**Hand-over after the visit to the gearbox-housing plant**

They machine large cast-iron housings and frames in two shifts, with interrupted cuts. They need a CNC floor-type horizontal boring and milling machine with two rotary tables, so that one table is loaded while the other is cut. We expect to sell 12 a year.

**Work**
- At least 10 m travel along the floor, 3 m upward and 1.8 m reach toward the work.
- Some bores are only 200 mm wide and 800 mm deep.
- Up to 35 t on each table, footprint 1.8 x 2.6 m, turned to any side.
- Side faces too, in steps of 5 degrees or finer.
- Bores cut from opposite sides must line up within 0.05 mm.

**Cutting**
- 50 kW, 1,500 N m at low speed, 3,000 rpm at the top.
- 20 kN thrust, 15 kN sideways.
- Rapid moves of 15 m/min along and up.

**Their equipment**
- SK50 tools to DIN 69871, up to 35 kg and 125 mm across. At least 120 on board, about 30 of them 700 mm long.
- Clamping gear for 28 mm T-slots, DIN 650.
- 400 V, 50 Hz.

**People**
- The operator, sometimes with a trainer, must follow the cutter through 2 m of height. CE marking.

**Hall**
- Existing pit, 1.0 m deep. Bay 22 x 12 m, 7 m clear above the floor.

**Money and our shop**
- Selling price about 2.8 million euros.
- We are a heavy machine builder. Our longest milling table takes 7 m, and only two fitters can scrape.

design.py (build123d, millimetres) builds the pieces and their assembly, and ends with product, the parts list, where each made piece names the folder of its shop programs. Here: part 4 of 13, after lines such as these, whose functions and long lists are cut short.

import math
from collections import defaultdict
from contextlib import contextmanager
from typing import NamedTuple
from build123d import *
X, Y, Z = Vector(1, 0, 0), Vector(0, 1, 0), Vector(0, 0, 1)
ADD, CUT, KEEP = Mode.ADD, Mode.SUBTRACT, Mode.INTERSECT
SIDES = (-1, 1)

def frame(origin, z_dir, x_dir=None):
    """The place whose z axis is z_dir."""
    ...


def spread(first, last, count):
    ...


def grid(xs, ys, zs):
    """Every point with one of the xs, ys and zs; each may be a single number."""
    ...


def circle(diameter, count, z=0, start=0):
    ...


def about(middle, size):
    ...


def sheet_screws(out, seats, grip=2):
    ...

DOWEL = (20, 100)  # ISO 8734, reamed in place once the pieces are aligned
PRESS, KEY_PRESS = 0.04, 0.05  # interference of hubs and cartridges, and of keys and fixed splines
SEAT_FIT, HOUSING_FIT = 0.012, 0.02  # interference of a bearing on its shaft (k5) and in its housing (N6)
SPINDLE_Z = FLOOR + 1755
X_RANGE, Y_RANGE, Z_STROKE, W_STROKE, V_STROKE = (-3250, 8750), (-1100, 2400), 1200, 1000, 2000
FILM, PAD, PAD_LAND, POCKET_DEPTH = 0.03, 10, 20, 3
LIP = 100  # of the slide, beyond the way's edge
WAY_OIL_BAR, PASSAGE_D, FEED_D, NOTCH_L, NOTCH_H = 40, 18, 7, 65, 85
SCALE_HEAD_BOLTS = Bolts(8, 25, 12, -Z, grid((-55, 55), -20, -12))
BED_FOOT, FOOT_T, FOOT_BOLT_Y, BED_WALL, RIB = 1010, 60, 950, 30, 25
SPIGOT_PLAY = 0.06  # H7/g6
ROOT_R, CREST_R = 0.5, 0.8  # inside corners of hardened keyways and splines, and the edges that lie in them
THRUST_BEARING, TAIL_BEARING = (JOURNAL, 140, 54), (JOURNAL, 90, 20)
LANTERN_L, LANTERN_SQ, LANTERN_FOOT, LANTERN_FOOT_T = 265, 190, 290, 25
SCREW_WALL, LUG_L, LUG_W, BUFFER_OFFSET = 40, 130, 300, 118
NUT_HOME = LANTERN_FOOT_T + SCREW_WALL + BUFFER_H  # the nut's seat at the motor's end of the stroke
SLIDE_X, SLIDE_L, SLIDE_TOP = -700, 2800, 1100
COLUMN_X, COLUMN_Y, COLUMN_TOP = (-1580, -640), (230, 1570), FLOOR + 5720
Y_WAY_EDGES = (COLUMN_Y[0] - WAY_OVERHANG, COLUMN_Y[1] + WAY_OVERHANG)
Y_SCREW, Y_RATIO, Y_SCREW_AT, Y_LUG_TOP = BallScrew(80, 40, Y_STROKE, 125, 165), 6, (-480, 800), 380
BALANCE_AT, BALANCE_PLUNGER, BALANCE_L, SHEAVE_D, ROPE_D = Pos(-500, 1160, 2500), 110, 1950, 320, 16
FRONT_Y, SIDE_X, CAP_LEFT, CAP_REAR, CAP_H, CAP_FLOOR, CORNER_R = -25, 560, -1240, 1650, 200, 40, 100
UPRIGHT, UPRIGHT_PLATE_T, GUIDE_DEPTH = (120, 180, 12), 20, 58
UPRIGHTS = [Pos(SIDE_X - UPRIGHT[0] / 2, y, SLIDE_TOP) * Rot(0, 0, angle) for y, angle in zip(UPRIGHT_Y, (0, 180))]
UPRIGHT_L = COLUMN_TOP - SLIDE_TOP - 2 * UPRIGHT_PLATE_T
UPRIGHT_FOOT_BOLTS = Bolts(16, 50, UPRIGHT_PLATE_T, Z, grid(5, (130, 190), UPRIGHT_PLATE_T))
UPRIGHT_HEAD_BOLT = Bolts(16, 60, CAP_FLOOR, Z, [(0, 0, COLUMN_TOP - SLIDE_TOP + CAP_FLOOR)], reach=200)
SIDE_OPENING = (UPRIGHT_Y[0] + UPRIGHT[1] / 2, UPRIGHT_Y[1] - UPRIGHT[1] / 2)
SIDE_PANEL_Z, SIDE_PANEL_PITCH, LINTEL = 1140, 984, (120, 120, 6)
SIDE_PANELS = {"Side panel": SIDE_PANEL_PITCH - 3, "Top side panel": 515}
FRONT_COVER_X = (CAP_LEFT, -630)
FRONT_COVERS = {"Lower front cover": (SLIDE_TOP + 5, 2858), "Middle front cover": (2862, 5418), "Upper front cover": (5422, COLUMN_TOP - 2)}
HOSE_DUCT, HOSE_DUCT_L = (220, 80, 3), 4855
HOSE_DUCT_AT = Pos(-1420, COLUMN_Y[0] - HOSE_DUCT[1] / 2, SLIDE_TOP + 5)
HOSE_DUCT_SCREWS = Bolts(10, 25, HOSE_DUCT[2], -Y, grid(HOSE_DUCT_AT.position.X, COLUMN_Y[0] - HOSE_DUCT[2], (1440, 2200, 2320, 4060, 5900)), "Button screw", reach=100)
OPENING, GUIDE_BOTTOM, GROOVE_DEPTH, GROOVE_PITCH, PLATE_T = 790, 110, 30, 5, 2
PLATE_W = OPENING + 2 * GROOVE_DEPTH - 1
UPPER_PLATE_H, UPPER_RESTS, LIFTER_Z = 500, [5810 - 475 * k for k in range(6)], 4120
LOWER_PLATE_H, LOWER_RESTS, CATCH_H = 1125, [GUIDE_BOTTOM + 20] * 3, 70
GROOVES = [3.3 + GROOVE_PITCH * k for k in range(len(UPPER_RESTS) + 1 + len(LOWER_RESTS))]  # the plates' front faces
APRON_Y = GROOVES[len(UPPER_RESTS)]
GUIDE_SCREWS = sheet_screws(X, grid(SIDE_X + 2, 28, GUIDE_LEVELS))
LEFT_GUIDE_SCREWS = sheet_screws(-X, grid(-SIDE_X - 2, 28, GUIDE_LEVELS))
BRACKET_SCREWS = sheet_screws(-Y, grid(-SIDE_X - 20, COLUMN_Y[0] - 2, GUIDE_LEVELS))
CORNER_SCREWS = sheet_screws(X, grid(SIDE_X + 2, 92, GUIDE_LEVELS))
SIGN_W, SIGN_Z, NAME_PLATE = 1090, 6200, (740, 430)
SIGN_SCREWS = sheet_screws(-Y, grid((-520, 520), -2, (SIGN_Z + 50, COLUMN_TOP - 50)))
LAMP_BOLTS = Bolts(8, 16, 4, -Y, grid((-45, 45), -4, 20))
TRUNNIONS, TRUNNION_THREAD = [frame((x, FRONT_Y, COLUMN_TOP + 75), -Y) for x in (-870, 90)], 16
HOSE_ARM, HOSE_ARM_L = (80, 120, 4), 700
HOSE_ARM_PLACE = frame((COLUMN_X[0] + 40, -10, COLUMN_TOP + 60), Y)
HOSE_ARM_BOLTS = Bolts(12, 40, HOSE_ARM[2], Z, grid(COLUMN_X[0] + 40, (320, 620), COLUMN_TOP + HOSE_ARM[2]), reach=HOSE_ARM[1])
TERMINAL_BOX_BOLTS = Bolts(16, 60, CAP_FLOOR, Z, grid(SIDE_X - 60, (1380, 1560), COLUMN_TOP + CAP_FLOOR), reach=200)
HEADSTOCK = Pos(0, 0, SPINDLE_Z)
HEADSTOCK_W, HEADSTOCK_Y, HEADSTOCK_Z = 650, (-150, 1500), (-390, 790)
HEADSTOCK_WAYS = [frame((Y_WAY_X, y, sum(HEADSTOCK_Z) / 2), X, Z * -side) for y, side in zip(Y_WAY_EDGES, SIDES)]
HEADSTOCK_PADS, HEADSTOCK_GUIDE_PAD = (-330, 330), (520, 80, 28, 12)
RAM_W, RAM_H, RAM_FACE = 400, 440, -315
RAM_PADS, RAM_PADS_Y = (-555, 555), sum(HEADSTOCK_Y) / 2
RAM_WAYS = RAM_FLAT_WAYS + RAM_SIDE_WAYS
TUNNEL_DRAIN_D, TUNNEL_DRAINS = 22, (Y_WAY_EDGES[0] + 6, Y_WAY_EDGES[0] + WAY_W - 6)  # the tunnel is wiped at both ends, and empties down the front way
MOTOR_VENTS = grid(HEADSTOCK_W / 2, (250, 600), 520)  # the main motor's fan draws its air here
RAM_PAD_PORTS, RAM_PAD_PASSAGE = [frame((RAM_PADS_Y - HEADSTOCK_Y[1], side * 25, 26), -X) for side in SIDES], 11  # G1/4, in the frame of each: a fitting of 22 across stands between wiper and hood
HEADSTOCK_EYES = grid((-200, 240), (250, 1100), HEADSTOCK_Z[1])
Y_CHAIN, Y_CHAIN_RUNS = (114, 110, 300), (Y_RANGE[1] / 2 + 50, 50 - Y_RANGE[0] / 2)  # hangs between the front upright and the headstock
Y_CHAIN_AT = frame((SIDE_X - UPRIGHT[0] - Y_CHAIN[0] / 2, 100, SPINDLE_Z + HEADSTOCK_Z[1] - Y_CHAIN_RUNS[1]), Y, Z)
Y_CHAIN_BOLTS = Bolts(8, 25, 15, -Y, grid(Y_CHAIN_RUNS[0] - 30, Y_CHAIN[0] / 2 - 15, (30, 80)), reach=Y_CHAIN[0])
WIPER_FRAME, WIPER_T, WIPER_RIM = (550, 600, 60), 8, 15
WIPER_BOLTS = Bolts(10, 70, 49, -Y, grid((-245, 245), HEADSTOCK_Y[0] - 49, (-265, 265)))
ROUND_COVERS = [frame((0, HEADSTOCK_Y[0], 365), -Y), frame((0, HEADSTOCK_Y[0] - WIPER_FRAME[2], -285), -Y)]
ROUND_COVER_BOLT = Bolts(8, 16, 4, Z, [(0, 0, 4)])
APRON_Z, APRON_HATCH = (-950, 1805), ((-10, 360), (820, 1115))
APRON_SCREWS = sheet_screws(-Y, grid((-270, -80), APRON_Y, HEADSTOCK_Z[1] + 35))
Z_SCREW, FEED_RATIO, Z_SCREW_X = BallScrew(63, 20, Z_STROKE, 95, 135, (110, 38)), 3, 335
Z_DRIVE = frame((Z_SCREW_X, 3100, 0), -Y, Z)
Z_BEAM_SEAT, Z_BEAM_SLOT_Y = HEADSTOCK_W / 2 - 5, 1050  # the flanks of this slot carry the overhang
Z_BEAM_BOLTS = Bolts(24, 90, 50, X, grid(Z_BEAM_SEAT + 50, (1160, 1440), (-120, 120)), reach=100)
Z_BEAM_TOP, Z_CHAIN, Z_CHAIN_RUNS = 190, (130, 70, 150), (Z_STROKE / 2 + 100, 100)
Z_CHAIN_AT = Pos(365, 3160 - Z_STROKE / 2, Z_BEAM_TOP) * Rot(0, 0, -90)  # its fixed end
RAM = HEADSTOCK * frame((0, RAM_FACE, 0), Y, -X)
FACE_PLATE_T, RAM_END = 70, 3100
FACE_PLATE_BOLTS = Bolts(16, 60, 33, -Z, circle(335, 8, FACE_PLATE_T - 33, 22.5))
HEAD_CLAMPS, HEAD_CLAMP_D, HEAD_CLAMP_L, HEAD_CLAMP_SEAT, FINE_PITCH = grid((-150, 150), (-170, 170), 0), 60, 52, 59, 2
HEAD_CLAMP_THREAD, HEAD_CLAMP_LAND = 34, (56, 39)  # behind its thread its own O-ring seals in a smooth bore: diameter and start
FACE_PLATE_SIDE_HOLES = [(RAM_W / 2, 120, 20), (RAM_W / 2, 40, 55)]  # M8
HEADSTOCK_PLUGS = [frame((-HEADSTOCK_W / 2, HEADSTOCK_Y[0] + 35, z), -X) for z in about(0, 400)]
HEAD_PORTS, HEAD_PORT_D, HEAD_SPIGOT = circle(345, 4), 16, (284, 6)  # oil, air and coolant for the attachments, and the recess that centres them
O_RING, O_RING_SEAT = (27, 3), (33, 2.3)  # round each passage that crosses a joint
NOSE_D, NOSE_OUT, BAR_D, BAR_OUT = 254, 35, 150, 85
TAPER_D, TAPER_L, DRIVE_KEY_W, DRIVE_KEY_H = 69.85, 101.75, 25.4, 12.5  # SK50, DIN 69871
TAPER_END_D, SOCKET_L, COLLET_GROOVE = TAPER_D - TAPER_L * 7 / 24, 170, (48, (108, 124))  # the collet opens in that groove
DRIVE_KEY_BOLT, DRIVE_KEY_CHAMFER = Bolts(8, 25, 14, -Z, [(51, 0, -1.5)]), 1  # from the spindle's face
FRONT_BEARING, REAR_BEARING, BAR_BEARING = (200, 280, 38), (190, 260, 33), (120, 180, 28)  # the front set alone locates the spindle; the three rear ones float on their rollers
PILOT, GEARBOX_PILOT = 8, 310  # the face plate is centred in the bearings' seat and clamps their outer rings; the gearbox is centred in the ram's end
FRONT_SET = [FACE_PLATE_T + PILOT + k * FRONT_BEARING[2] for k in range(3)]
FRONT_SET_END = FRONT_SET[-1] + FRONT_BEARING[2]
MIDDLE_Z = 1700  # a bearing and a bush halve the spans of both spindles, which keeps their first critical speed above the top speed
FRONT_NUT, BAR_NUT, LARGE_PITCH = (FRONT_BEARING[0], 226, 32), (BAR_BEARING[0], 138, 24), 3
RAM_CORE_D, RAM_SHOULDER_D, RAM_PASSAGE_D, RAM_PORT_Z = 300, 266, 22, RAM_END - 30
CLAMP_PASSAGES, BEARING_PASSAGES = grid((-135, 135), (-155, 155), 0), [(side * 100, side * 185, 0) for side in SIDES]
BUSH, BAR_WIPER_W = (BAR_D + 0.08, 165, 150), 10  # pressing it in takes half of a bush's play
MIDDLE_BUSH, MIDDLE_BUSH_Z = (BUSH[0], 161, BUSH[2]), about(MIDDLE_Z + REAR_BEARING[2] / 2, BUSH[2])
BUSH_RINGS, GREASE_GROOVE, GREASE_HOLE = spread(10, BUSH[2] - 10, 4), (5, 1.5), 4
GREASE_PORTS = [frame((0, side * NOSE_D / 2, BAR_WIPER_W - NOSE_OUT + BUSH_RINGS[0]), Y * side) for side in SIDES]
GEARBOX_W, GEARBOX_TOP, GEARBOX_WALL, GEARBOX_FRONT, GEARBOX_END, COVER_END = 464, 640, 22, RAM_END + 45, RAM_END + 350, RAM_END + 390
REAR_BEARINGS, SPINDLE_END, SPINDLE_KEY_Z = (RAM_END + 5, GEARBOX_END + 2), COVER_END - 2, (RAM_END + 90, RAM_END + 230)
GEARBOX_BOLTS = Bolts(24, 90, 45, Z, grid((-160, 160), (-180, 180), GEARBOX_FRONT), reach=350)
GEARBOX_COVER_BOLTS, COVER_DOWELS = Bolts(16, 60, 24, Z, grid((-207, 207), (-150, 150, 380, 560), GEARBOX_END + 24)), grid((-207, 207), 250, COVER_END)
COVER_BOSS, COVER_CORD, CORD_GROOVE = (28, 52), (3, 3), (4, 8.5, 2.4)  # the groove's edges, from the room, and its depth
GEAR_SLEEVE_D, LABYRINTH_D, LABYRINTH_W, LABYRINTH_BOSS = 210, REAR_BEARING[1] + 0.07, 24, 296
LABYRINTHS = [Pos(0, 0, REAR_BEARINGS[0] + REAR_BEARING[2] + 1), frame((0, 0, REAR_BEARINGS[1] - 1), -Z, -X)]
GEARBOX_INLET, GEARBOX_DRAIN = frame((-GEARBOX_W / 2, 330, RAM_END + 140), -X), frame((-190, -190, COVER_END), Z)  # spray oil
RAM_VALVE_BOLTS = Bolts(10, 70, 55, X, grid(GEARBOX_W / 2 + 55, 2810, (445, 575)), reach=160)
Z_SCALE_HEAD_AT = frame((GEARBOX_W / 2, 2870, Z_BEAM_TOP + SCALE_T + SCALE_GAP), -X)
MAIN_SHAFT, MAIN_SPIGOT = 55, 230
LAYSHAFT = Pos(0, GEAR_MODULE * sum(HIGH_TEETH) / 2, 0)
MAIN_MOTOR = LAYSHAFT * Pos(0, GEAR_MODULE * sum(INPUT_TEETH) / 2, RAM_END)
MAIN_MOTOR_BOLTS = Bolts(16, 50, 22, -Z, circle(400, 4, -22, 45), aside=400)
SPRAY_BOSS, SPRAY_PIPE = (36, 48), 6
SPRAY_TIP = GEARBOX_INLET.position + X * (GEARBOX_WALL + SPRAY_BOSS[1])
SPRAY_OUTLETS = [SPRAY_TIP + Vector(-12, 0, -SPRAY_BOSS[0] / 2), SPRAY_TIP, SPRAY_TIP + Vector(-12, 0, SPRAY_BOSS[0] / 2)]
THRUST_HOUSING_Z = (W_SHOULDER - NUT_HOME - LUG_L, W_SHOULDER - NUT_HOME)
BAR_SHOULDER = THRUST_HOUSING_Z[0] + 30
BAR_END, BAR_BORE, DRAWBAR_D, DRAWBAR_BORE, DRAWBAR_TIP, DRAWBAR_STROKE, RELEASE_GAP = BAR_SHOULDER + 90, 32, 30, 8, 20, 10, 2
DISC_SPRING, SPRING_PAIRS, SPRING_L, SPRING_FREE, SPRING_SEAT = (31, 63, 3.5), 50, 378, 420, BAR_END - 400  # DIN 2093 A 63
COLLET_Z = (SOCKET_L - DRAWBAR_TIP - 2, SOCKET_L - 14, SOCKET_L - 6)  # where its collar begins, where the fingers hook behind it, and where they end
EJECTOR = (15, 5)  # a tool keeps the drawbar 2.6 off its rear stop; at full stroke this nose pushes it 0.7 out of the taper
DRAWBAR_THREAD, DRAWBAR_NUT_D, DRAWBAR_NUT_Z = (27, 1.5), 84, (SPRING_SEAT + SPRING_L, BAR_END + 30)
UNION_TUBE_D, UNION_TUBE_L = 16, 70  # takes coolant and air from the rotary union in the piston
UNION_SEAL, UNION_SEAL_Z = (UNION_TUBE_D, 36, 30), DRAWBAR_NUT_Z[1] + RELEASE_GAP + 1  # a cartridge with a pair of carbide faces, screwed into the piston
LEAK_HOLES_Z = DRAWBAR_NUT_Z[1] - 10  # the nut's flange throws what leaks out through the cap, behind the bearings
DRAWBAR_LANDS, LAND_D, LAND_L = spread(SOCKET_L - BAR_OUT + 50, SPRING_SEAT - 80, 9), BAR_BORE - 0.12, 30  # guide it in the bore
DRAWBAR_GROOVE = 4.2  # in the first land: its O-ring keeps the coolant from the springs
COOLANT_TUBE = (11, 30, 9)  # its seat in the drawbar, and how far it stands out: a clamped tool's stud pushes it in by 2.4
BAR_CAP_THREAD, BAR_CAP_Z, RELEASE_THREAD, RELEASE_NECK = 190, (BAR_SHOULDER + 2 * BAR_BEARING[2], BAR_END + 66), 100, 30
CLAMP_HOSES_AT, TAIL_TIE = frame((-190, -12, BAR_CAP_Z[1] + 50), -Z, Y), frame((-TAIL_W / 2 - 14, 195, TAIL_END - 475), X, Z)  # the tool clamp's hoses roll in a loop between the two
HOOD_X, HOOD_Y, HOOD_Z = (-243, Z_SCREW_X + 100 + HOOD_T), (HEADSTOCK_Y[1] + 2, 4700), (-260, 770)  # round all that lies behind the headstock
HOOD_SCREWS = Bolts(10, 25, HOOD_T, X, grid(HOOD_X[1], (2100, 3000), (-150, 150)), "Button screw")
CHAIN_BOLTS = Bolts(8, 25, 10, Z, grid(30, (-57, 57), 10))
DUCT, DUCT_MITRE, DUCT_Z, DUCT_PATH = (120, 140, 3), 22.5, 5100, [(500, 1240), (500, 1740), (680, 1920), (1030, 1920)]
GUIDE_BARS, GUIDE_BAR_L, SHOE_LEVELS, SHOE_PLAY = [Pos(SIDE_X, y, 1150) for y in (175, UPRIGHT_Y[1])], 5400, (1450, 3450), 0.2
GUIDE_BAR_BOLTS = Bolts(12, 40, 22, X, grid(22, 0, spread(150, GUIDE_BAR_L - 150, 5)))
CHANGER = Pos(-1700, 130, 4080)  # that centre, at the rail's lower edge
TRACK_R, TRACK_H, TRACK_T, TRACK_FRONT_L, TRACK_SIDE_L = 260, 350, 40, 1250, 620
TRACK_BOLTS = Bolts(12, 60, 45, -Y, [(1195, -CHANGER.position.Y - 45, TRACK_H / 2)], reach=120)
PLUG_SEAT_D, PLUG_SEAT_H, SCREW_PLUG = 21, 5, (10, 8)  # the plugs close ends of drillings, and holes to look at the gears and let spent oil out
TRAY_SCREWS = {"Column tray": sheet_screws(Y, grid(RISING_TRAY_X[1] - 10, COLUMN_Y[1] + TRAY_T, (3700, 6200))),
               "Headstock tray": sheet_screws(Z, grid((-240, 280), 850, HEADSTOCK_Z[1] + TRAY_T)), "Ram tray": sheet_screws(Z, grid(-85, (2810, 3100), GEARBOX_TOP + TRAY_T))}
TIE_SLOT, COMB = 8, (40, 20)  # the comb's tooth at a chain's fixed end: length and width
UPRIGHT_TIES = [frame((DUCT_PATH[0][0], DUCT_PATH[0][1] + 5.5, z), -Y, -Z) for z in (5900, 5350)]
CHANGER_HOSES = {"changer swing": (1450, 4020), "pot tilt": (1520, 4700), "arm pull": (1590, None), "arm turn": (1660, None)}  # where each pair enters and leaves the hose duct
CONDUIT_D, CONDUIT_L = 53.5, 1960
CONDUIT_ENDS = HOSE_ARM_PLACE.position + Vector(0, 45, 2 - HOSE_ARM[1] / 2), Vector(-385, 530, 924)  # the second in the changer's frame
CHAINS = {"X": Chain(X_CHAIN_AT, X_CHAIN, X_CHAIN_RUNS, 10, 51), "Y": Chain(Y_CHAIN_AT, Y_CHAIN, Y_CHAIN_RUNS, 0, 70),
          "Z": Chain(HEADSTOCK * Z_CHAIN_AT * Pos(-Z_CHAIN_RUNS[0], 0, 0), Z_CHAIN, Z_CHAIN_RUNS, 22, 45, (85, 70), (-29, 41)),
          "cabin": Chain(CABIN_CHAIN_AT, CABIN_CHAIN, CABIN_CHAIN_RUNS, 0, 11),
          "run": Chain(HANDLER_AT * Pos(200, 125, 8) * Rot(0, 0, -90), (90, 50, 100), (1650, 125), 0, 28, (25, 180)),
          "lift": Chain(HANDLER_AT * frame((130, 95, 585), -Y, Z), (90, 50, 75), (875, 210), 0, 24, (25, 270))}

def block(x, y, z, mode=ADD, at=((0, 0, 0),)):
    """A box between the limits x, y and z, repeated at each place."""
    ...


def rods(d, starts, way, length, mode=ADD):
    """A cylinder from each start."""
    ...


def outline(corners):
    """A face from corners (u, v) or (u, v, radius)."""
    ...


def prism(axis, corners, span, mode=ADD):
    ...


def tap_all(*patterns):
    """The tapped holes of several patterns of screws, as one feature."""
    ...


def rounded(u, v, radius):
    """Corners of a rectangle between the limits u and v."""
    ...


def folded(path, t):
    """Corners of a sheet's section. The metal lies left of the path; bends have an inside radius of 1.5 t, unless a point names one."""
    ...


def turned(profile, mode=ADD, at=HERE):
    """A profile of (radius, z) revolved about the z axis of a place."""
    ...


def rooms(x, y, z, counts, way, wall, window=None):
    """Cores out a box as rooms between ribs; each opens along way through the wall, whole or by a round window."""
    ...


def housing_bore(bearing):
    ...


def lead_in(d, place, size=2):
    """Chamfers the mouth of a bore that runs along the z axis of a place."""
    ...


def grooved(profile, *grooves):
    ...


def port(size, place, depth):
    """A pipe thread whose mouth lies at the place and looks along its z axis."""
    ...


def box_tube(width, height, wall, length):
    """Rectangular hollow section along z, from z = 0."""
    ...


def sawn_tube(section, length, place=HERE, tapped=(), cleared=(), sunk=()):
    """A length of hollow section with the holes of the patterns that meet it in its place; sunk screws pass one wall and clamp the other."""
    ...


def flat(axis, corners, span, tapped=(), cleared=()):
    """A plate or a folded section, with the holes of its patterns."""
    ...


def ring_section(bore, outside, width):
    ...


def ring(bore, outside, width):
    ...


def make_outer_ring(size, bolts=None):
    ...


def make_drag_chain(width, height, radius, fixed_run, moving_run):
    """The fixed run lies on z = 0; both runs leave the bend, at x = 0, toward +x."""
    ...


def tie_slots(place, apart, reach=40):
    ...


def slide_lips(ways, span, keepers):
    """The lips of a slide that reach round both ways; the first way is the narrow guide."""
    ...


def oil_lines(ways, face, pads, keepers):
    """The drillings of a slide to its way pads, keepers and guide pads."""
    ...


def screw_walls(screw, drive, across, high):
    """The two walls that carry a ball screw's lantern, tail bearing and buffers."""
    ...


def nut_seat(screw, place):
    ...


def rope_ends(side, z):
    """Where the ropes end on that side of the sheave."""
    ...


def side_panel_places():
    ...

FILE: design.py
def side_panel_screws(name):
    return [sheet_screws(Y * way, [(SIDE_X - 75, y + 2 * way, SIDE_PANELS[name] / 2)]) for y, way in zip(SIDE_OPENING, (1, -1))]


def upright(k, *tapped):
    panels = [side_panel_screws(name)[k].at(place) for name, place in side_panel_places()]
    return sawn_tube(UPRIGHT, UPRIGHT_L, UPRIGHTS[k] * Pos(0, 0, UPRIGHT_PLATE_T), [*panels, GUIDE_BAR_BOLTS.at(GUIDE_BARS[k]), *tapped])


def make_front_upright():
    return upright(0, CORNER_SCREWS, Y_CHAIN_BOLTS.at(Y_CHAIN_AT))


def make_rear_upright():
    with BuildPart() as tube:
        add(upright(1))
        for tie in UPRIGHT_TIES:
            tie_slots((UPRIGHTS[1] * Pos(0, 0, UPRIGHT_PLATE_T)).inverse() * tie, COMB[1])
    return tube.part


def make_upright_foot():
    return flat("z", rounded(about(0, UPRIGHT[0]), (-UPRIGHT[1] / 2, 225), 10), (0, UPRIGHT_PLATE_T), cleared=[UPRIGHT_FOOT_BOLTS])


def make_upright_head():
    top = COLUMN_TOP - SLIDE_TOP
    return flat("z", rounded(about(0, UPRIGHT[0]), about(0, UPRIGHT[1]), 10), (top - UPRIGHT_PLATE_T, top), [UPRIGHT_HEAD_BOLT])


def make_lintel():
    return sawn_tube(LINTEL, SIDE_OPENING[1] - SIDE_OPENING[0])


def make_cable_rest():
    with BuildPart() as rest:
        prism("y", folded([(SIDE_X - 110, 0), (SIDE_X - 24, 0), (SIDE_X - 24, 70)], 4), (0, 380))
        prism("z", rounded(about(DUCT_PATH[0][0], 24), (-20, 90), 10), (0, 4), CUT)
    return rest.part


def side_panel(name):
    (near, far), back = SIDE_OPENING, SIDE_X - UPRIGHT[0] + 2
    return flat("z", folded([(back + 70, far), (back, far), (back, near), (back + 70, near)], 2), (0, SIDE_PANELS[name]), cleared=side_panel_screws(name))


def make_side_panel():
    return side_panel("Side panel")


def make_top_side_panel():
    return side_panel("Top side panel")


def front_cover_screws(name):
    low, high = FRONT_COVERS[name]
    return sheet_screws(-Y, grid((FRONT_COVER_X[0] - 20, FRONT_COVER_X[1] + 20), COLUMN_Y[0] - 2, (low + 150, high - 150)))._replace(reach=300)


def front_cover(name):
    (left, right), back = FRONT_COVER_X, COLUMN_Y[0] - 2
    path = [(left - 32, back), (left, back), (left, FRONT_Y, CORNER_R - 2), (right, FRONT_Y), (right, back), (right + 32, back)]
    return flat("z", folded(path, 2), FRONT_COVERS[name], cleared=[front_cover_screws(name)])


def make_lower_front_cover():
    return front_cover("Lower front cover")


def make_middle_front_cover():
    with BuildPart() as cover:
        add(front_cover("Middle front cover"))
        with Locations(CHANGER):
            track_legs((-TRACK_R, 0), 10, CUT)
    return cover.part


def make_upper_front_cover():
    return front_cover("Upper front cover")


def make_hose_duct():
    with BuildPart() as duct:
        box_tube(*HOSE_DUCT, HOSE_DUCT_L)
        HOSE_DUCT_SCREWS.at(HOSE_DUCT_AT.inverse()).clear(HOSE_DUCT[1])
        rods(40, grid(-HOSE_DUCT[0] / 2, 0, [z - HOSE_DUCT_AT.position.Z for levels in CHANGER_HOSES.values() for z in levels if z]), X, HOSE_DUCT[2], CUT)
    return duct.part


def guide_screws():
    return [SIGN_SCREWS, GUIDE_SCREWS, LEFT_GUIDE_SCREWS, TRACK_BOLTS.at(CHANGER)]


def make_plate_guide():
    """Both guides, tied by a sill."""
    edge, high = OPENING / 2, (GUIDE_BOTTOM, COLUMN_TOP)
    with BuildPart() as guide:
        for side in SIDES:
            across = lambda near, far: (side * near, side * far)
            block(across(edge, SIDE_X), (0, GUIDE_DEPTH), high)
            block(across(edge + GROOVE_DEPTH + 6, SIDE_X - 14), (18, GUIDE_DEPTH - 5), high, CUT)
            block(across(edge + 58, edge + 64), (0, 3), high, CUT)
            block(across(edge, edge + GROOVE_DEPTH / 2), (3, GUIDE_DEPTH), high, CUT)  # ears and catches run here
            for y, rest in zip(GROOVES, [*UPPER_RESTS, GUIDE_BOTTOM, *LOWER_RESTS]):
                block(across(edge, edge + GROOVE_DEPTH), (y - 0.3, y + PLATE_T + 0.3), (rest, COLUMN_TOP), CUT)
        block(about(0, 2 * SIDE_X), (0, GUIDE_DEPTH), (GUIDE_BOTTOM, GUIDE_BOTTOM + 12))
        tap_all(*guide_screws())
    return guide.part


def catches(y, z):
    """A lug near each edge of a sliding plate."""
    block(about(0, GROOVE_DEPTH / 2 - 3), y, (z, z + CATCH_H), at=grid(about(0, OPENING + GROOVE_DEPTH / 2), 0, 0))


def make_upper_plate():
    return flat("y", rounded(about(0, PLATE_W), (0, UPPER_PLATE_H), 0), (0, PLATE_T))


def make_lower_plate():
    with BuildPart() as plate:
        block(about(0, PLATE_W), (0, PLATE_T), (0, LOWER_PLATE_H))
        catches((PLATE_T + 0.3 - GROOVE_PITCH, 0), LOWER_PLATE_H - CATCH_H)
        catches((PLATE_T, GROOVE_PITCH - 0.3), 0)
    return plate.part


def make_guide_bracket():
    path = [(-SIDE_X, 5), (-SIDE_X, COLUMN_Y[0]), (-SIDE_X - 34, COLUMN_Y[0])]
    return flat("z", folded(path, 2), (SLIDE_TOP + 5, COLUMN_TOP - 2), cleared=[LEFT_GUIDE_SCREWS, BRACKET_SCREWS])


def make_corner_strip():
    return flat("x", rounded((0, 130), (SLIDE_TOP + 25, COLUMN_TOP - 2), 0), (SIDE_X, SIDE_X + 2), cleared=[GUIDE_SCREWS, CORNER_SCREWS])


def make_sign_panel():
    edge, step_in = SIGN_W / 2, SIGN_W / 2 - 65
    path = [(-edge, -2), (-step_in, -2), (-step_in, FRONT_Y), (step_in, FRONT_Y), (step_in, -2), (edge, -2)]
    return flat("z", folded(path, 2), (SIGN_Z, COLUMN_TOP - 2), cleared=[SIGN_SCREWS])


def make_name_plate():
    return flat("y", rounded(about(0, NAME_PLATE[0]), about((SIGN_Z + COLUMN_TOP) / 2, NAME_PLATE[1]), 35), (FRONT_Y - 3, FRONT_Y))


def make_floodlight():
    with BuildPart() as lamp:
        block((-65, 65), (-4, 0), (-40, 40))
        block((-25, 25), (-200, 0), (-30, 0))
        block((-65, 65), (-240, -130), (-110, 30))
        with Locations(Pos(50, -185, -125) * Rot(-28, 0, 0)):
            block((-135, 135), (-100, 100), (-25, 35))
            block((-120, 120), (-85, 85), (-25, -20), CUT)
        LAMP_BOLTS.clear()
    return lamp.part


def make_trunnion():
    with BuildPart() as pin:
        turned([(0, -20), (TRUNNION_THREAD / 2, -20), (TRUNNION_THREAD / 2, 0), (42, 0), (42, 10), (26, 10), (26, 60), (38, 60), (38, 72), (0, 72)])
    return pin.part


def make_hose_arm():
    with BuildPart() as arm:
        box_tube(*HOSE_ARM, HOSE_ARM_L)
        HOSE_ARM_BOLTS.at(HOSE_ARM_PLACE.inverse()).clear(HOSE_ARM[1])
        rods(CONDUIT_D, [(HOSE_ARM_PLACE.inverse() * Pos(CONDUIT_ENDS[0] - Z * 2)).position], -Y, HOSE_ARM[2], CUT)
    return arm.part


def make_terminal_box():
    low = COLUMN_TOP - 420
    with BuildPart() as box:
        block((SIDE_X - 115, SIDE_X - 4), (1320, CAP_REAR), (low, COLUMN_TOP))
        block((SIDE_X - 4, SIDE_X), (1335, CAP_REAR - 15), (low + 15, COLUMN_TOP - 15))
        TERMINAL_BOX_BOLTS.tap()
    return box.part


# ======== Headstock ========
def ram_pad_line(station, mouth):
    """A passage from the headstock's rear face, and a slanted drilling to it from the nearer end of the ram's tunnel."""
    (face, y, z), inlet = mouth.position, Vector(station, mouth.position.Y, PAD)
    end = Vector(station - math.copysign(z - PAD, station) / math.tan(math.radians(35)), y, z)
    port("G1/4", mouth, 18)
    rods(RAM_PAD_PASSAGE, [mouth.position], X, end.X - face + 2 * RAM_PAD_PASSAGE, CUT)
    rods(FEED_D, [end], (inlet - end).normalized(), (inlet - end).length + FEED_D, CUT)


def z_beam_slot():
    return rounded((Z_BEAM_SEAT, HEADSTOCK_W / 2 + 10), about(0, 2 * Z_BEAM_TOP + SPIGOT_PLAY), 0)


def make_headstock():
    half, (front, rear), (low, high) = HEADSTOCK_W / 2, HEADSTOCK_Y, HEADSTOCK_Z
    with BuildPart() as headstock:
        block((-half, half), HEADSTOCK_Y, HEADSTOCK_Z)
        block((-half, 80 - half), (rear, Y_WAY_EDGES[1] + LIP), HEADSTOCK_Z)
        block(about(0, RAM_W + 2 * PAD), HEADSTOCK_Y, about(0, RAM_H + 2 * PAD), CUT)
        prism("y", rounded((80 - half, half - 35), (280, high - 35), 25), (front + 40, rear), CUT)  # the main motor runs into this room
        prism("y", rounded((80 - half, half - 35), (low + 35, -280), 25), (front + 40, rear), CUT)
        rods(280, MOTOR_VENTS, -X, 40, CUT)
        prism("y", round_the_ram(WIPER_RIM, 12), (rear - WIPER_T, rear), CUT)
        rods(TUNNEL_DRAIN_D, grid(-half, TUNNEL_DRAINS, (TUNNEL_DRAIN_D - RAM_H) / 2 - PAD + 1), X, half - RAM_W / 2, CUT)
        rooms((half - 70, half), (80, 1080), (-200, 200), (1, 3, 1), X, 0)
        prism("y", z_beam_slot(), (Z_BEAM_SLOT_Y, rear), CUT)
        block((-half, HOOD_X[0] + 40), (rear, Y_WAY_EDGES[1] + LIP), (HOOD_Z[0] - 2 - RIB, HOOD_Z[0] - 2))  # the tail hood's left side lies on this ledge
        slide_lips(HEADSTOCK_WAYS, about(0, high - low), [0])
        oil_lines(HEADSTOCK_WAYS, (low - high) / 2, HEADSTOCK_PADS, [0])
        with Locations(*RAM_WAYS):
            for station, mouth in zip(RAM_PADS, RAM_PAD_PORTS):
                ram_pad_line(station, mouth)
        rods(24, HEADSTOCK_EYES, -Z, 35, CUT)
        for place in HEADSTOCK_PLUGS:
            plug_seat(place, 20)
        block((Y_SCREW_AT[0] - 95, -half), (Y_SCREW_AT[1] - LUG_W / 2, BALANCE_AT.position.Y - 115), (Y_LUG_TOP - LUG_L, Y_LUG_TOP))
        nut_seat(Y_SCREW, frame((*Y_SCREW_AT, Y_LUG_TOP), -Z, Y))
        rods(20, rope_ends(-1, Y_LUG_TOP), -Z, 50, CUT)
        block((-310, -40), (APRON_Y + PLATE_T, 60), (high, high + 60))  # takes the apron
        tap_all(WIPER_BOLTS, APRON_SCREWS, TRAY_SCREWS["Headstock tray"], Z_BEAM_BOLTS, ROUND_COVER_BOLT.at(ROUND_COVERS[0]))
    return headstock.part


def round_the_ram(gap, radius):
    return rounded(about(0, RAM_W + 2 * gap), about(0, RAM_H + 2 * gap), radius)


def make_wiper_frame():
    wide, high, thick = WIPER_FRAME
    face = HEADSTOCK_Y[0] - thick
    with BuildPart() as wiper:
        block(about(0, wide), (face, face + thick), about(0, high))
        prism("y", round_the_ram(0.5, 6), (face, face + thick), CUT)
        prism("y", round_the_ram(WIPER_RIM, 12), (face, face + WIPER_T), CUT)
        rods(12, [(0, face + thick / 2, high / 2)], -Z, 28, CUT)  # eye bolt
        WIPER_BOLTS.clear(11)
        ROUND_COVER_BOLT.at(ROUND_COVERS[1]).tap()
    return wiper.part


def make_ram_wiper():
    with BuildPart() as wiper:
        prism("z", round_the_ram(WIPER_RIM - 0.2, 12), (0, WIPER_T))
        ram_section((0, WIPER_T), CUT)
    return wiper.part


def make_y_drag_chain():
    with BuildPart() as chain:
        add(make_drag_chain(*Y_CHAIN, *Y_CHAIN_RUNS))
        CHAINS["Y"].comb(Y_CHAIN_RUNS[0])
        Y_CHAIN_BOLTS.clear(Y_CHAIN[0])
    return chain.part


def make_round_cover():
    with BuildPart() as cover:
        turned([(0, 0), (51, 0), (51, 10), (48, 13), (0, 13)])
        ROUND_COVER_BOLT.clear(9)
    return cover.part


def make_apron():
    sheet = (APRON_Y, APRON_Y + PLATE_T)
    with BuildPart() as apron:
        block(about(0, PLATE_W), sheet, APRON_Z)
        catches((GROOVES[0], APRON_Y), LIFTER_Z - SPINDLE_Z - CATCH_H)
        catches((APRON_Y, APRON_Y + GROOVE_PITCH - 0.3), APRON_Z[0])
        block(about(0, HEADSTOCK_W + 2), sheet, (HEADSTOCK_Z[0] - 1, HEADSTOCK_Z[1] + 1), CUT)
        prism("y", rounded(*APRON_HATCH, 5), sheet, CUT)
        APRON_SCREWS.clear()
    return apron.part


def make_apron_lid():
    return flat("y", rounded(*((a - 15, b + 15) for a, b in APRON_HATCH), 5), (APRON_Y + PLATE_T, APRON_Y + 2 * PLATE_T))


def make_z_beam():
    """Reaches back from the headstock and carries both ends of the ram's screw, its scale and its drag chain."""
    back, rear, end, high = Z_SCREW_X + 100, HEADSTOCK_Y[1], Z_DRIVE.position.Y - LANTERN_FOOT_T, about(0, 2 * Z_BEAM_TOP)
    with BuildPart() as beam:
        block((Z_BEAM_SEAT, back), (1100, rear + 10), high)
        block((Z_SCREW_X - 95, back), (rear + 10, end), high)
        block((Z_SCREW_X - 95, back - 23), (rear + 40, end), (-165, 165), CUT)
        prism("x", rounded((1125, rear - 25), (-165, 165), 20), (Z_BEAM_SEAT + Z_BEAM_BOLTS.grip, back), CUT)
        screw_walls(Z_SCREW, Z_DRIVE, (-165, 165), (-100, 95))
        with Locations(Z_DRIVE):
            rods(30, [(*Z_SCREW.buffer, Z_SCREW.length + SCREW_WALL)], Z, 100, CUT)  # passes the tap for the buffer
        Z_BEAM_BOLTS.clear()
        HOOD_SCREWS.tap()
        CHAIN_BOLTS.at(Z_CHAIN_AT).tap()
        rods(16, [(Z_SCREW_X + 20, 2000, Z_BEAM_TOP)], -Z, RIB, CUT)  # eye bolt
    return beam.part


# ======== Ram, spindles and main drive ========
def ram_corners():
    w, h = RAM_W / 2, RAM_H / 2
    half = [(w - 4, -h), (w, 4 - h), (w, h - 4), (w - 4, h)]
    return half + [(-u, -v) for u, v in half]


def ram_section(span, mode=ADD):
    prism("z", ram_corners(), span, mode)


def ram_ports():
    """Each passage, and its port in the nearest face."""
    for x, y, _ in (*HEAD_PORTS, *CLAMP_PASSAGES, *BEARING_PASSAGES):
        out, half = (X * math.copysign(1, x), RAM_W / 2) if abs(x) > abs(y) else (Y * math.copysign(1, y), RAM_H / 2)
        end = Vector(x, y, RAM_PORT_Z)
        yield end, frame(end + out * (half - end.dot(out)), out)


def make_ram():
    seat, shoulder, middle, core, end = housing_bore(FRONT_BEARING) / 2, RAM_SHOULDER_D / 2, housing_bore(REAR_BEARING) / 2, RAM_CORE_D / 2, MIDDLE_Z + REAR_BEARING[2]
    with BuildPart() as ram:
        ram_section((FACE_PLATE_T, RAM_END))
        turned([(0, FACE_PLATE_T), (seat, FACE_PLATE_T), (seat, FRONT_SET_END), (shoulder, FRONT_SET_END), (shoulder, FRONT_SET_END + 40), (core - 10, FRONT_SET_END + 40),
                (core, FRONT_SET_END + 60), (core, MIDDLE_Z - 30), (core - 10, MIDDLE_Z - 10), (middle, MIDDLE_Z - 10), (middle, end + 10), (core - 10, end + 10), (core, end + 30),
                (core, RAM_END), (0, RAM_END)], CUT)
        rods(GEARBOX_PILOT, [(0, 0, RAM_END)], -Z, PILOT + 2, CUT)
        for start, mouth in ram_ports():
            rods(RAM_PASSAGE_D, [start + Z * 10], -Z, RAM_END, CUT)
            port("G1/4", mouth, (mouth.position - start).length)
        drain, mist = map(Vector, BEARING_PASSAGES)
        for at, z in ((drain, FRONT_SET_END + 15), *((mist, z + FRONT_BEARING[2] / 2) for z in FRONT_SET)):  # the oil mist reaches the groove in each outer ring
            rise = at.length - seat
            rods(FEED_D + 1, [at + Z * (z + rise)], -(at.normalized() + Z).normalized(), 1.8 * rise, CUT)
        FACE_PLATE_BOLTS.tap()
        GEARBOX_BOLTS.tap()
    return ram.part


def make_front_outer_ring():
    """A groove and four holes lead the oil mist straight to the balls."""
    _, outside, width = FRONT_BEARING
    with BuildPart() as outer:
        add(make_outer_ring(FRONT_BEARING))
        turned(rounded((outside / 2 - 2, outside / 2), about(width / 2, 8), 0), CUT)
        with PolarLocations(0, 4):
            rods(3, [(0, 0, width / 2)], X, outside / 2, CUT)
    return outer.part

def make_ram_face_plate():
    with BuildPart() as plate:
        ram_section((0, FACE_PLATE_T))
        rods(housing_bore(FRONT_BEARING) - SPIGOT_PLAY, [(0, 0, FACE_PLATE_T)], Z, PILOT)
        rods(NOSE_D + 1, [(0, 0, 0)], Z, FRONT_SET[0], CUT)
        rods(HEAD_SPIGOT[0], [(0, 0, 0)], Z, HEAD_SPIGOT[1], CUT)
        rods(HEAD_CLAMP_D, HEAD_CLAMPS, Z, HEAD_CLAMP_LAND[1], CUT)
        rods(HEAD_CLAMP_LAND[0], HEAD_CLAMPS, Z, HEAD_CLAMP_SEAT, CUT)
        for x, y, _ in HEAD_CLAMPS:
            lead_in(HEAD_CLAMP_LAND[0], Pos(x, y, HEAD_CLAMP_LAND[1]), 0.8)
        rods(FEED_D, CLAMP_PASSAGES, Z, FACE_PLATE_T, CUT)
        rods(HEAD_PORT_D, HEAD_PORTS, Z, FACE_PLATE_T, CUT)
        with Locations((0, 0, FACE_PLATE_T)):
            rods(O_RING_SEAT[0], HEAD_PORTS + CLAMP_PASSAGES, -Z, O_RING_SEAT[1], CUT)
        FACE_PLATE_BOLTS.clear(FACE_PLATE_T)
        rods(8, FACE_PLATE_SIDE_HOLES, -X, 14, CUT)
    return plate.part


def make_head_clamp():
    land = (HEAD_CLAMP_LAND[0] - SPIGOT_PLAY) / 2
    with BuildPart() as clamp:
        turned([(0, 45), (16, 45), (16, 4), (20, 0), (HEAD_CLAMP_D / 2, 0), (HEAD_CLAMP_D / 2, HEAD_CLAMP_THREAD), (land, HEAD_CLAMP_THREAD), (land, HEAD_CLAMP_L), (15, HEAD_CLAMP_L),
                (15, HEAD_CLAMP_SEAT), (0, HEAD_CLAMP_SEAT)])
    return clamp.part


def hollow_spindle_profiles():
    """Its outside and its bore, from the nose back."""
    front, rear, seat, nose = (FRONT_BEARING[0] + SEAT_FIT) / 2, (REAR_BEARING[0] + SEAT_FIT) / 2, BUSH[1] / 2, NOSE_D / 2
    thread_r, seat_end, bushes_end = FRONT_NUT[0] / 2, FRONT_SET_END - 1, BAR_WIPER_W + 2 * BUSH[2] - NOSE_OUT
    start, middle_end, waist, middle, (near, far) = FRONT_SET[0], MIDDLE_Z + REAR_BEARING[2] + 2, REAR_BEARING[0] / 2 - 1, MIDDLE_BUSH[1] / 2, MIDDLE_BUSH_Z
    return ([(nose - 3, -NOSE_OUT), (nose, 3 - NOSE_OUT), (nose, start - 3), (thread_r + 12, start - 3), (thread_r + 12, start), (front, start), (front, seat_end),
             (thread_r, seat_end), (thread_r, FRONT_SET_END + 36), (thread_r - 2, FRONT_SET_END + 38), (thread_r - 2, MIDDLE_Z), (rear, MIDDLE_Z), (rear, middle_end),
             (waist, middle_end + 4), (waist, REAR_BEARINGS[0] - 6), (rear, REAR_BEARINGS[0] - 2), (rear, SPINDLE_END - 2), (rear - 1, SPINDLE_END)],
            [(seat, -NOSE_OUT), (seat, bushes_end), (middle + 0.5, bushes_end), (middle + 0.5, near - 3), (middle, near), (middle, far), (78, far),
             (78, SPINDLE_END - BUSH[2]), (middle, SPINDLE_END - BUSH[2]), (middle, SPINDLE_END)])


def labyrinth_grooves():
    return [rounded((NOSE_D / 2 - 5, NOSE_D / 2 + 1), about(z, 6), 0) for z in spread(18, 54, 4)]


def spindle_key_outline(play=0, more=(0, 0)):
    return rounded(about(0, 28 + play), (SPINDLE_KEY_Z[0] - more[0], SPINDLE_KEY_Z[1] + more[1]), 8)


def make_hollow_spindle():
    outside, bore = hollow_spindle_profiles()
    with BuildPart() as spindle:
        grooved(outside + bore[::-1], *labyrinth_grooves())
        prism("x", spindle_key_outline(), about(0, NOSE_D), CUT)
        rods(16, circle(215, 8, -NOSE_OUT, 22.5), Z, 28, CUT)  # M16, for large cutters
        with Locations(*GREASE_PORTS):
            rods(SCREW_PLUG[0], [(0, 0, 0)], -Z, 2 * SCREW_PLUG[1], CUT)
            rods(GREASE_HOLE, [(0, 0, 0)], -Z, NOSE_D / 4, CUT)
    return spindle.part


def grease_rings():
    wide, deep = GREASE_GROOVE
    return [rounded((BUSH[0] / 2 - 1, BAR_D / 2 + deep), about(z, wide), 0) for z in BUSH_RINGS]


def grease_flutes():
    """Their width, and how far they reach from the axis."""
    return GREASE_GROOVE[0], BAR_D / 2 + 1.2


def make_spindle_bush():
    wide, reach = grease_flutes()
    with BuildPart() as bush:
        grooved(ring_section(BUSH[0], BUSH[1] + PRESS, BUSH[2]), *grease_rings())
        prism("z", rounded((-reach, reach), about(0, wide), ROOT_R), (0, BUSH[2]), CUT)
        rods(GREASE_HOLE, [(0, -BUSH[1], BUSH_RINGS[0])], Y, 2 * BUSH[1], CUT)
    return bush.part


def make_middle_bush():
    return ring(MIDDLE_BUSH[0], MIDDLE_BUSH[1] + PRESS, MIDDLE_BUSH[2])


def make_spindle_key():
    """Passes through the hollow spindle, from the gear's keyway to the boring spindle's."""
    return flat("x", spindle_key_outline(KEY_PRESS), (BAR_D / 2 - 10, REAR_BEARING[0] / 2 + 6))


def socket_profile(face):
    """SK50 spindle nose, DIN 2079, with its face at z = face and the spindle behind it."""
    return [(TAPER_D / 2, face), (TAPER_END_D / 2, face + TAPER_L), (TAPER_END_D / 2, face + SOCKET_L)]


def collet_groove(face):
    return rounded((TAPER_END_D / 2 - 1, COLLET_GROOVE[0] / 2), [face + depth for depth in COLLET_GROOVE[1]], 0)


def key_slot(face):
    return rounded(about(0, DRIVE_KEY_W), (face - 1, face + DRIVE_KEY_H), ROOT_R)


def spindle_nose(face):
    """The collet's groove, the seats of the drive keys and the threads for face mills."""
    turned(collet_groove(face), CUT)
    rods(16, circle(101.6, 4, face, 45), Z, 30, CUT)
    prism("x", key_slot(face), about(0, BAR_D), CUT)
    with Locations((0, 0, face)), PolarLocations(0, 2):
        DRIVE_KEY_BOLT.tap()


def boring_spindle_profiles():
    """Its outside, and the springs' chamber."""
    r, thread_r, journal, seat_end, chamber = BAR_D / 2, BAR_NUT[0] / 2, (BAR_BEARING[0] + SEAT_FIT) / 2, BAR_CAP_Z[0] - 1, DISC_SPRING[1] / 2 + 0.5
    return ([(r - 2, -BAR_OUT), (r, 2 - BAR_OUT), (r, BAR_SHOULDER - 10), (r - 2, BAR_SHOULDER - 4), (thread_r + 9, BAR_SHOULDER - 4), (thread_r + 9, BAR_SHOULDER),
             (journal, BAR_SHOULDER), (journal, seat_end), (thread_r, seat_end), (thread_r, BAR_END - 2), (thread_r - 2, BAR_END)], [(chamber, SPRING_SEAT), (chamber, BAR_END)])


def bar_keyway():
    """Its outline, and how far its floor lies from the axis."""
    return spindle_key_outline(0.12, (10, W_STROKE + 10)), BAR_D / 2 - 10.3


def make_boring_spindle():
    (outside, chamber), (keyway, floor) = boring_spindle_profiles(), bar_keyway()
    with BuildPart() as bar:
        turned(outside + [*socket_profile(-BAR_OUT), (BAR_BORE / 2, SOCKET_L - BAR_OUT), (BAR_BORE / 2, SPRING_SEAT), *chamber][::-1])
        spindle_nose(-BAR_OUT)
        for side in SIDES:
            prism("x", keyway, (side * floor, side * BAR_D), CUT)
    return bar.part


def make_tool_collet():
    """The gripper's core, from the spindle's face: its collar pulls the fingers by their heels, and its flange pushes them out."""
    (root, heel, end), bore = COLLET_Z, DRAWBAR_TIP / 2
    with BuildPart() as core:
        turned([(bore, root), (14.2, root), (14.2, heel), (12, heel), (12, end + 0.5), (20, end + 0.5), (20, SOCKET_L), (bore, SOCKET_L)])
    return core.part


def make_collet_fingers():
    """Six loose fingers in their garter spring. The bore closes them behind the knob of an SK50 pull stud, DIN 69872;
    in the groove the spring rocks each on its heel, and its lip opens by 3.5."""
    tip, (_, heel, end) = COLLET_GROOVE[1][1] + 1, COLLET_Z
    with BuildPart() as fingers:
        turned([(14, tip), (20, tip), (20, tip + 5), (17, tip + 9), (17, heel - 5), (20, heel - 2), (20, heel + 1), (19, end), (13.2, end), (12.1, heel + 1), (12.1, heel),
                (14.3, heel), (14.3, tip + 5.5), (11, tip + 4.5), (11, tip + 3)])
        block((-21, 21), (-1, 1), (tip, end), CUT, [Rot(0, 0, 60 * k) for k in range(3)])
        with Locations((0, 0, end - 2.5)):
            Torus(18.3, 1.5)
    return fingers.part


def make_coolant_tube():
    """From the drawbar's nose; a spring in its sleeve presses its sealing face on the pull stud."""
    (d, deep, out), bore = COOLANT_TUBE, 3
    with BuildPart() as tube:
        turned([(bore, -out), (d / 2 - 1, -out), (d / 2 - 1, 0), ((d + PRESS) / 2, 0), ((d + PRESS) / 2, deep), (bore, deep)])
    return tube.part


def drawbar_profile():
    r, tip, shoulder, (nut, end) = DRAWBAR_D / 2, DRAWBAR_TIP / 2, SOCKET_L - BAR_OUT, DRAWBAR_NUT_Z
    start, half = shoulder - DRAWBAR_TIP, LAND_L / 2
    lands = [corner for z in DRAWBAR_LANDS for corner in ((r, z - half - 3), (LAND_D / 2, z - half), (LAND_D / 2, z + half), (r, z + half + 3))]
    return [(EJECTOR[0] / 2, start - EJECTOR[1]), (EJECTOR[0] / 2, start - 1), (tip, start + 1.5), (tip, shoulder), (r, shoulder), *lands, (r, nut), (DRAWBAR_THREAD[0] / 2, nut), (DRAWBAR_THREAD[0] / 2, end),
            (UNION_TUBE_D / 2, end), (UNION_TUBE_D / 2, end + UNION_TUBE_L - 2), (UNION_TUBE_D / 2 - 1, end + UNION_TUBE_L)]


def drawbar_groove():
    return rounded((O_RING[0] / 2, BAR_BORE / 2 + 1), about(DRAWBAR_LANDS[0], DRAWBAR_GROOVE), 0)


def make_drawbar():
    outside = drawbar_profile()
    with BuildPart() as drawbar:
        grooved([(DRAWBAR_BORE / 2, outside[0][1]), *outside, (DRAWBAR_BORE / 2, outside[-1][1])], drawbar_groove())
        rods(COOLANT_TUBE[0], [(0, 0, outside[0][1])], Z, COOLANT_TUBE[1], CUT)
    return drawbar.part


def make_spring_stack():
    (inner, outer), pair = (d / 2 for d in DISC_SPRING[:2]), SPRING_L / SPRING_PAIRS
    dish = pair - 2 * DISC_SPRING[2]

    def rim(r, to, first):
        """The pairs gape in turn at the bore and at the outside."""
        return [corner for k in range(first, SPRING_PAIRS, 2) for corner in ((r, k * pair - dish), (to, k * pair), (r, k * pair + dish))]

    with BuildPart() as stack:
        turned([(inner, dish), (outer - 1, 0), (outer, 0), *rim(outer, inner + 1, 2), (outer, SPRING_L), (outer - 1, SPRING_L), (inner, SPRING_L - dish), *rim(inner, outer - 1, 1)[::-1]])
    return stack.part


def make_drawbar_nut():
    """Loads the springs; its flange ends the drawbar's stroke on the spindle's end."""
    (low, high), bore, guide, flange, under = DRAWBAR_NUT_Z, DRAWBAR_THREAD[0] / 2, DISC_SPRING[1] / 2 + 0.45, DRAWBAR_NUT_D / 2, BAR_END + DRAWBAR_STROKE
    with BuildPart() as nut:
        turned([(bore, low), (guide - 0.4, low), (guide, low + 1.5), (guide, under), (flange - 1, under), (flange, under + 1), (flange, high - 1), (flange - 1, high), (bore, high)])
        rods(8, circle(66, 2, high), -Z, 12, CUT)  # pin spanner
    return nut.part


def bar_cap_profiles():
    """Its outside and its bore, from the bearings back."""
    (low, high), nose, r, neck = BAR_CAP_Z, BAR_BEARING[1] / 2 - 0.1, BAR_CAP_THREAD / 2, RELEASE_THREAD / 2
    return ([(nose, low), (nose, low + 10), (r - 2, low + 10), (r, low + 12), (r, THRUST_HOUSING_Z[1]), (r - 3, THRUST_HOUSING_Z[1] + 3), (r - 3, high - 2), (r - 5, high)],
            [(nose - 12, low), (nose - 12, high - RELEASE_NECK), (neck, high - RELEASE_NECK), (neck, high)])


def make_bar_bearing_cap():
    """Clamps the outer rings in the thrust housing, and carries the release cylinder."""
    outside, bore = bar_cap_profiles()
    with BuildPart() as cap:
        turned(outside + bore[::-1])
        rods(10, circle(156, 2, BAR_CAP_Z[1], 90), -Z, 15, CUT)  # pin spanner
        with PolarLocations(0, 4):
            rods(10, [(0, 0, LEAK_HOLES_Z)], X, BAR_CAP_THREAD / 2, CUT)
    return cap.part


def release_rod(play, stroke):
    """From the cylinder's shoulder; the piston has room for that stroke."""
    rod, piston, rest = 25 + play, 40 + play, 60
    return [(rod, DRAWBAR_NUT_Z[1] + RELEASE_GAP - BAR_CAP_Z[1]), (rod, rest - 25 - stroke), (piston, rest - 25 - stroke), (piston, rest), (rod, rest), (rod, 150)]


def make_release_cylinder():
    with BuildPart() as cylinder:
        turned([(0, -RELEASE_NECK), (RELEASE_THREAD / 2, -RELEASE_NECK), (RELEASE_THREAD / 2, 0), (62, 0), (62, 85, 4), (0, 85)])
        x, y, z = CLAMP_HOSES_AT.position - Z * BAR_CAP_Z[1]
        block((x, 0), about(y, 30), (z, z + 30))  # the arm with its ports reaches through the slot of the tail housing
        block(about(x, 30), about(y, 56), (z, z + 30))
        room = release_rod(0.05, DRAWBAR_STROKE + RELEASE_GAP)
        turned([(0, room[0][1]), *room, (0, room[-1][1])], CUT)
    return cylinder.part


def make_rotary_seal():
    """Coolant closes its faces; dry, they run apart."""
    with BuildPart() as seal:
        add(ring(*UNION_SEAL))
        rods(4, circle(27, 2), Z, 4, CUT)  # pin spanner
    return seal.part


def make_release_piston():
    rod = release_rod(0, 0)
    with BuildPart() as piston:
        turned([(0, rod[0][1]), *rod, (0, rod[-1][1])])
        rods(UNION_TUBE_D + 3, [(0, 0, rod[0][1])], Z, UNION_TUBE_L + 5, CUT)
        rods(UNION_SEAL[1], [(0, 0, rod[0][1])], Z, UNION_SEAL[2] + 1, CUT)
    return piston.part


def make_drive_key():
    with BuildPart() as key:
        block((38, 64), about(0, DRIVE_KEY_W), about(0, 2 * DRIVE_KEY_H))
        chamfer(key.edges().filter_by(Axis.Z), DRIVE_KEY_CHAMFER)
        chamfer(key.edges().filter_by(Axis.X).group_by(Axis.Z)[-1], ROOT_R)
        DRIVE_KEY_BOLT.clear(11)
    return key.part


def gearbox_outline():
    return rounded(about(0, GEARBOX_W), (-GEARBOX_W / 2, GEARBOX_TOP), 40)


def gearbox_room(more=0):
    """The outline of its inside, round the bosses, or of a line so much further out."""
    wall, boss, half, radius = GEARBOX_W / 2 - GEARBOX_WALL + more, COVER_BOSS[0], COVER_BOSS[1] / 2 - more, 40 - GEARBOX_WALL + more
    levels = sorted({y for _, y, _ in GEARBOX_COVER_BOLTS.seats + COVER_DOWELS})
    bosses = [corner for y in levels for corner in ((wall, y - half, 8 + more), (wall - boss, y - half, 16 - more), (wall - boss, y + half, 16 - more), (wall, y + half, 8 + more))]
    side = [(wall, -wall, radius), *bosses, (wall, GEARBOX_TOP - GEARBOX_WALL + more, radius)]
    return side + [(-x, *rest) for x, *rest in side[::-1]]


def round_the_room(near, far, span, mode=ADD):
    extrude(Pos(0, 0, span[0]) * (outline(gearbox_room(far)) - outline(gearbox_room(near))), span[1] - span[0], dir=Z, mode=mode)


def gearbox_lug():
    return RAM.inverse() * HEADSTOCK * Z_DRIVE * Pos(0, 0, NUT_HOME)


def layshaft_seat(mouth, way, depth):
    """A blind seat whose shoulder touches the outer ring only."""
    for d, deep in ((housing_bore(TAIL_BEARING), depth), (TAIL_BEARING[1] - 12, depth + 4)):
        rods(d, [LAYSHAFT.position + Z * mouth], way, deep, CUT)


def make_gearbox():
    from_headstock = RAM.inverse() * HEADSTOCK
    with BuildPart() as gearbox:
        prism("z", gearbox_outline(), (RAM_END, GEARBOX_END))
        block(about(0, LUG_W), (-70, 110), (0, LUG_L), at=[gearbox_lug()])
        prism("z", gearbox_room(), (GEARBOX_FRONT, GEARBOX_END), CUT)
        nut_seat(Z_SCREW, gearbox_lug())
        rods(GEARBOX_PILOT - SPIGOT_PLAY / 2, [(0, 0, RAM_END)], -Z, PILOT)
        rods(LABYRINTH_BOSS, [LABYRINTHS[0].position], Z, LABYRINTH_W)
        rods(housing_bore(REAR_BEARING), [(0, 0, RAM_END - PILOT)], Z, 100, CUT)
        layshaft_seat(GEARBOX_FRONT, -Z, TAIL_BEARING[2])
        rods(140, [MAIN_MOTOR.position], Z, 45, CUT)
        rods(MAIN_SPIGOT, [MAIN_MOTOR.position], Z, 6, CUT)
        rods(SPRAY_BOSS[0], [SPRAY_TIP], -X, SPRAY_BOSS[1])
        port("G1/4", GEARBOX_INLET, GEARBOX_WALL)
        rods(SPRAY_PIPE, [SPRAY_TIP], -X, SPRAY_BOSS[1], CUT)
        rods(SPRAY_PIPE, SPRAY_OUTLETS[:1], Z, SPRAY_BOSS[0], CUT)
        rods(16, grid((-130, 130), GEARBOX_TOP, RAM_END + 22), -Y, 24, CUT)  # eye bolts
        rods(DOWEL[0], COVER_DOWELS, -Z, DOWEL[1] + 10, CUT)
        GEARBOX_BOLTS.clear()
        tap_all(GEARBOX_COVER_BOLTS, MAIN_MOTOR_BOLTS.at(MAIN_MOTOR), RAM_VALVE_BOLTS.at(from_headstock), TRAY_SCREWS["Ram tray"].at(from_headstock), SCALE_HEAD_BOLTS.at(from_headstock * Z_SCALE_HEAD_AT))
    return gearbox.part
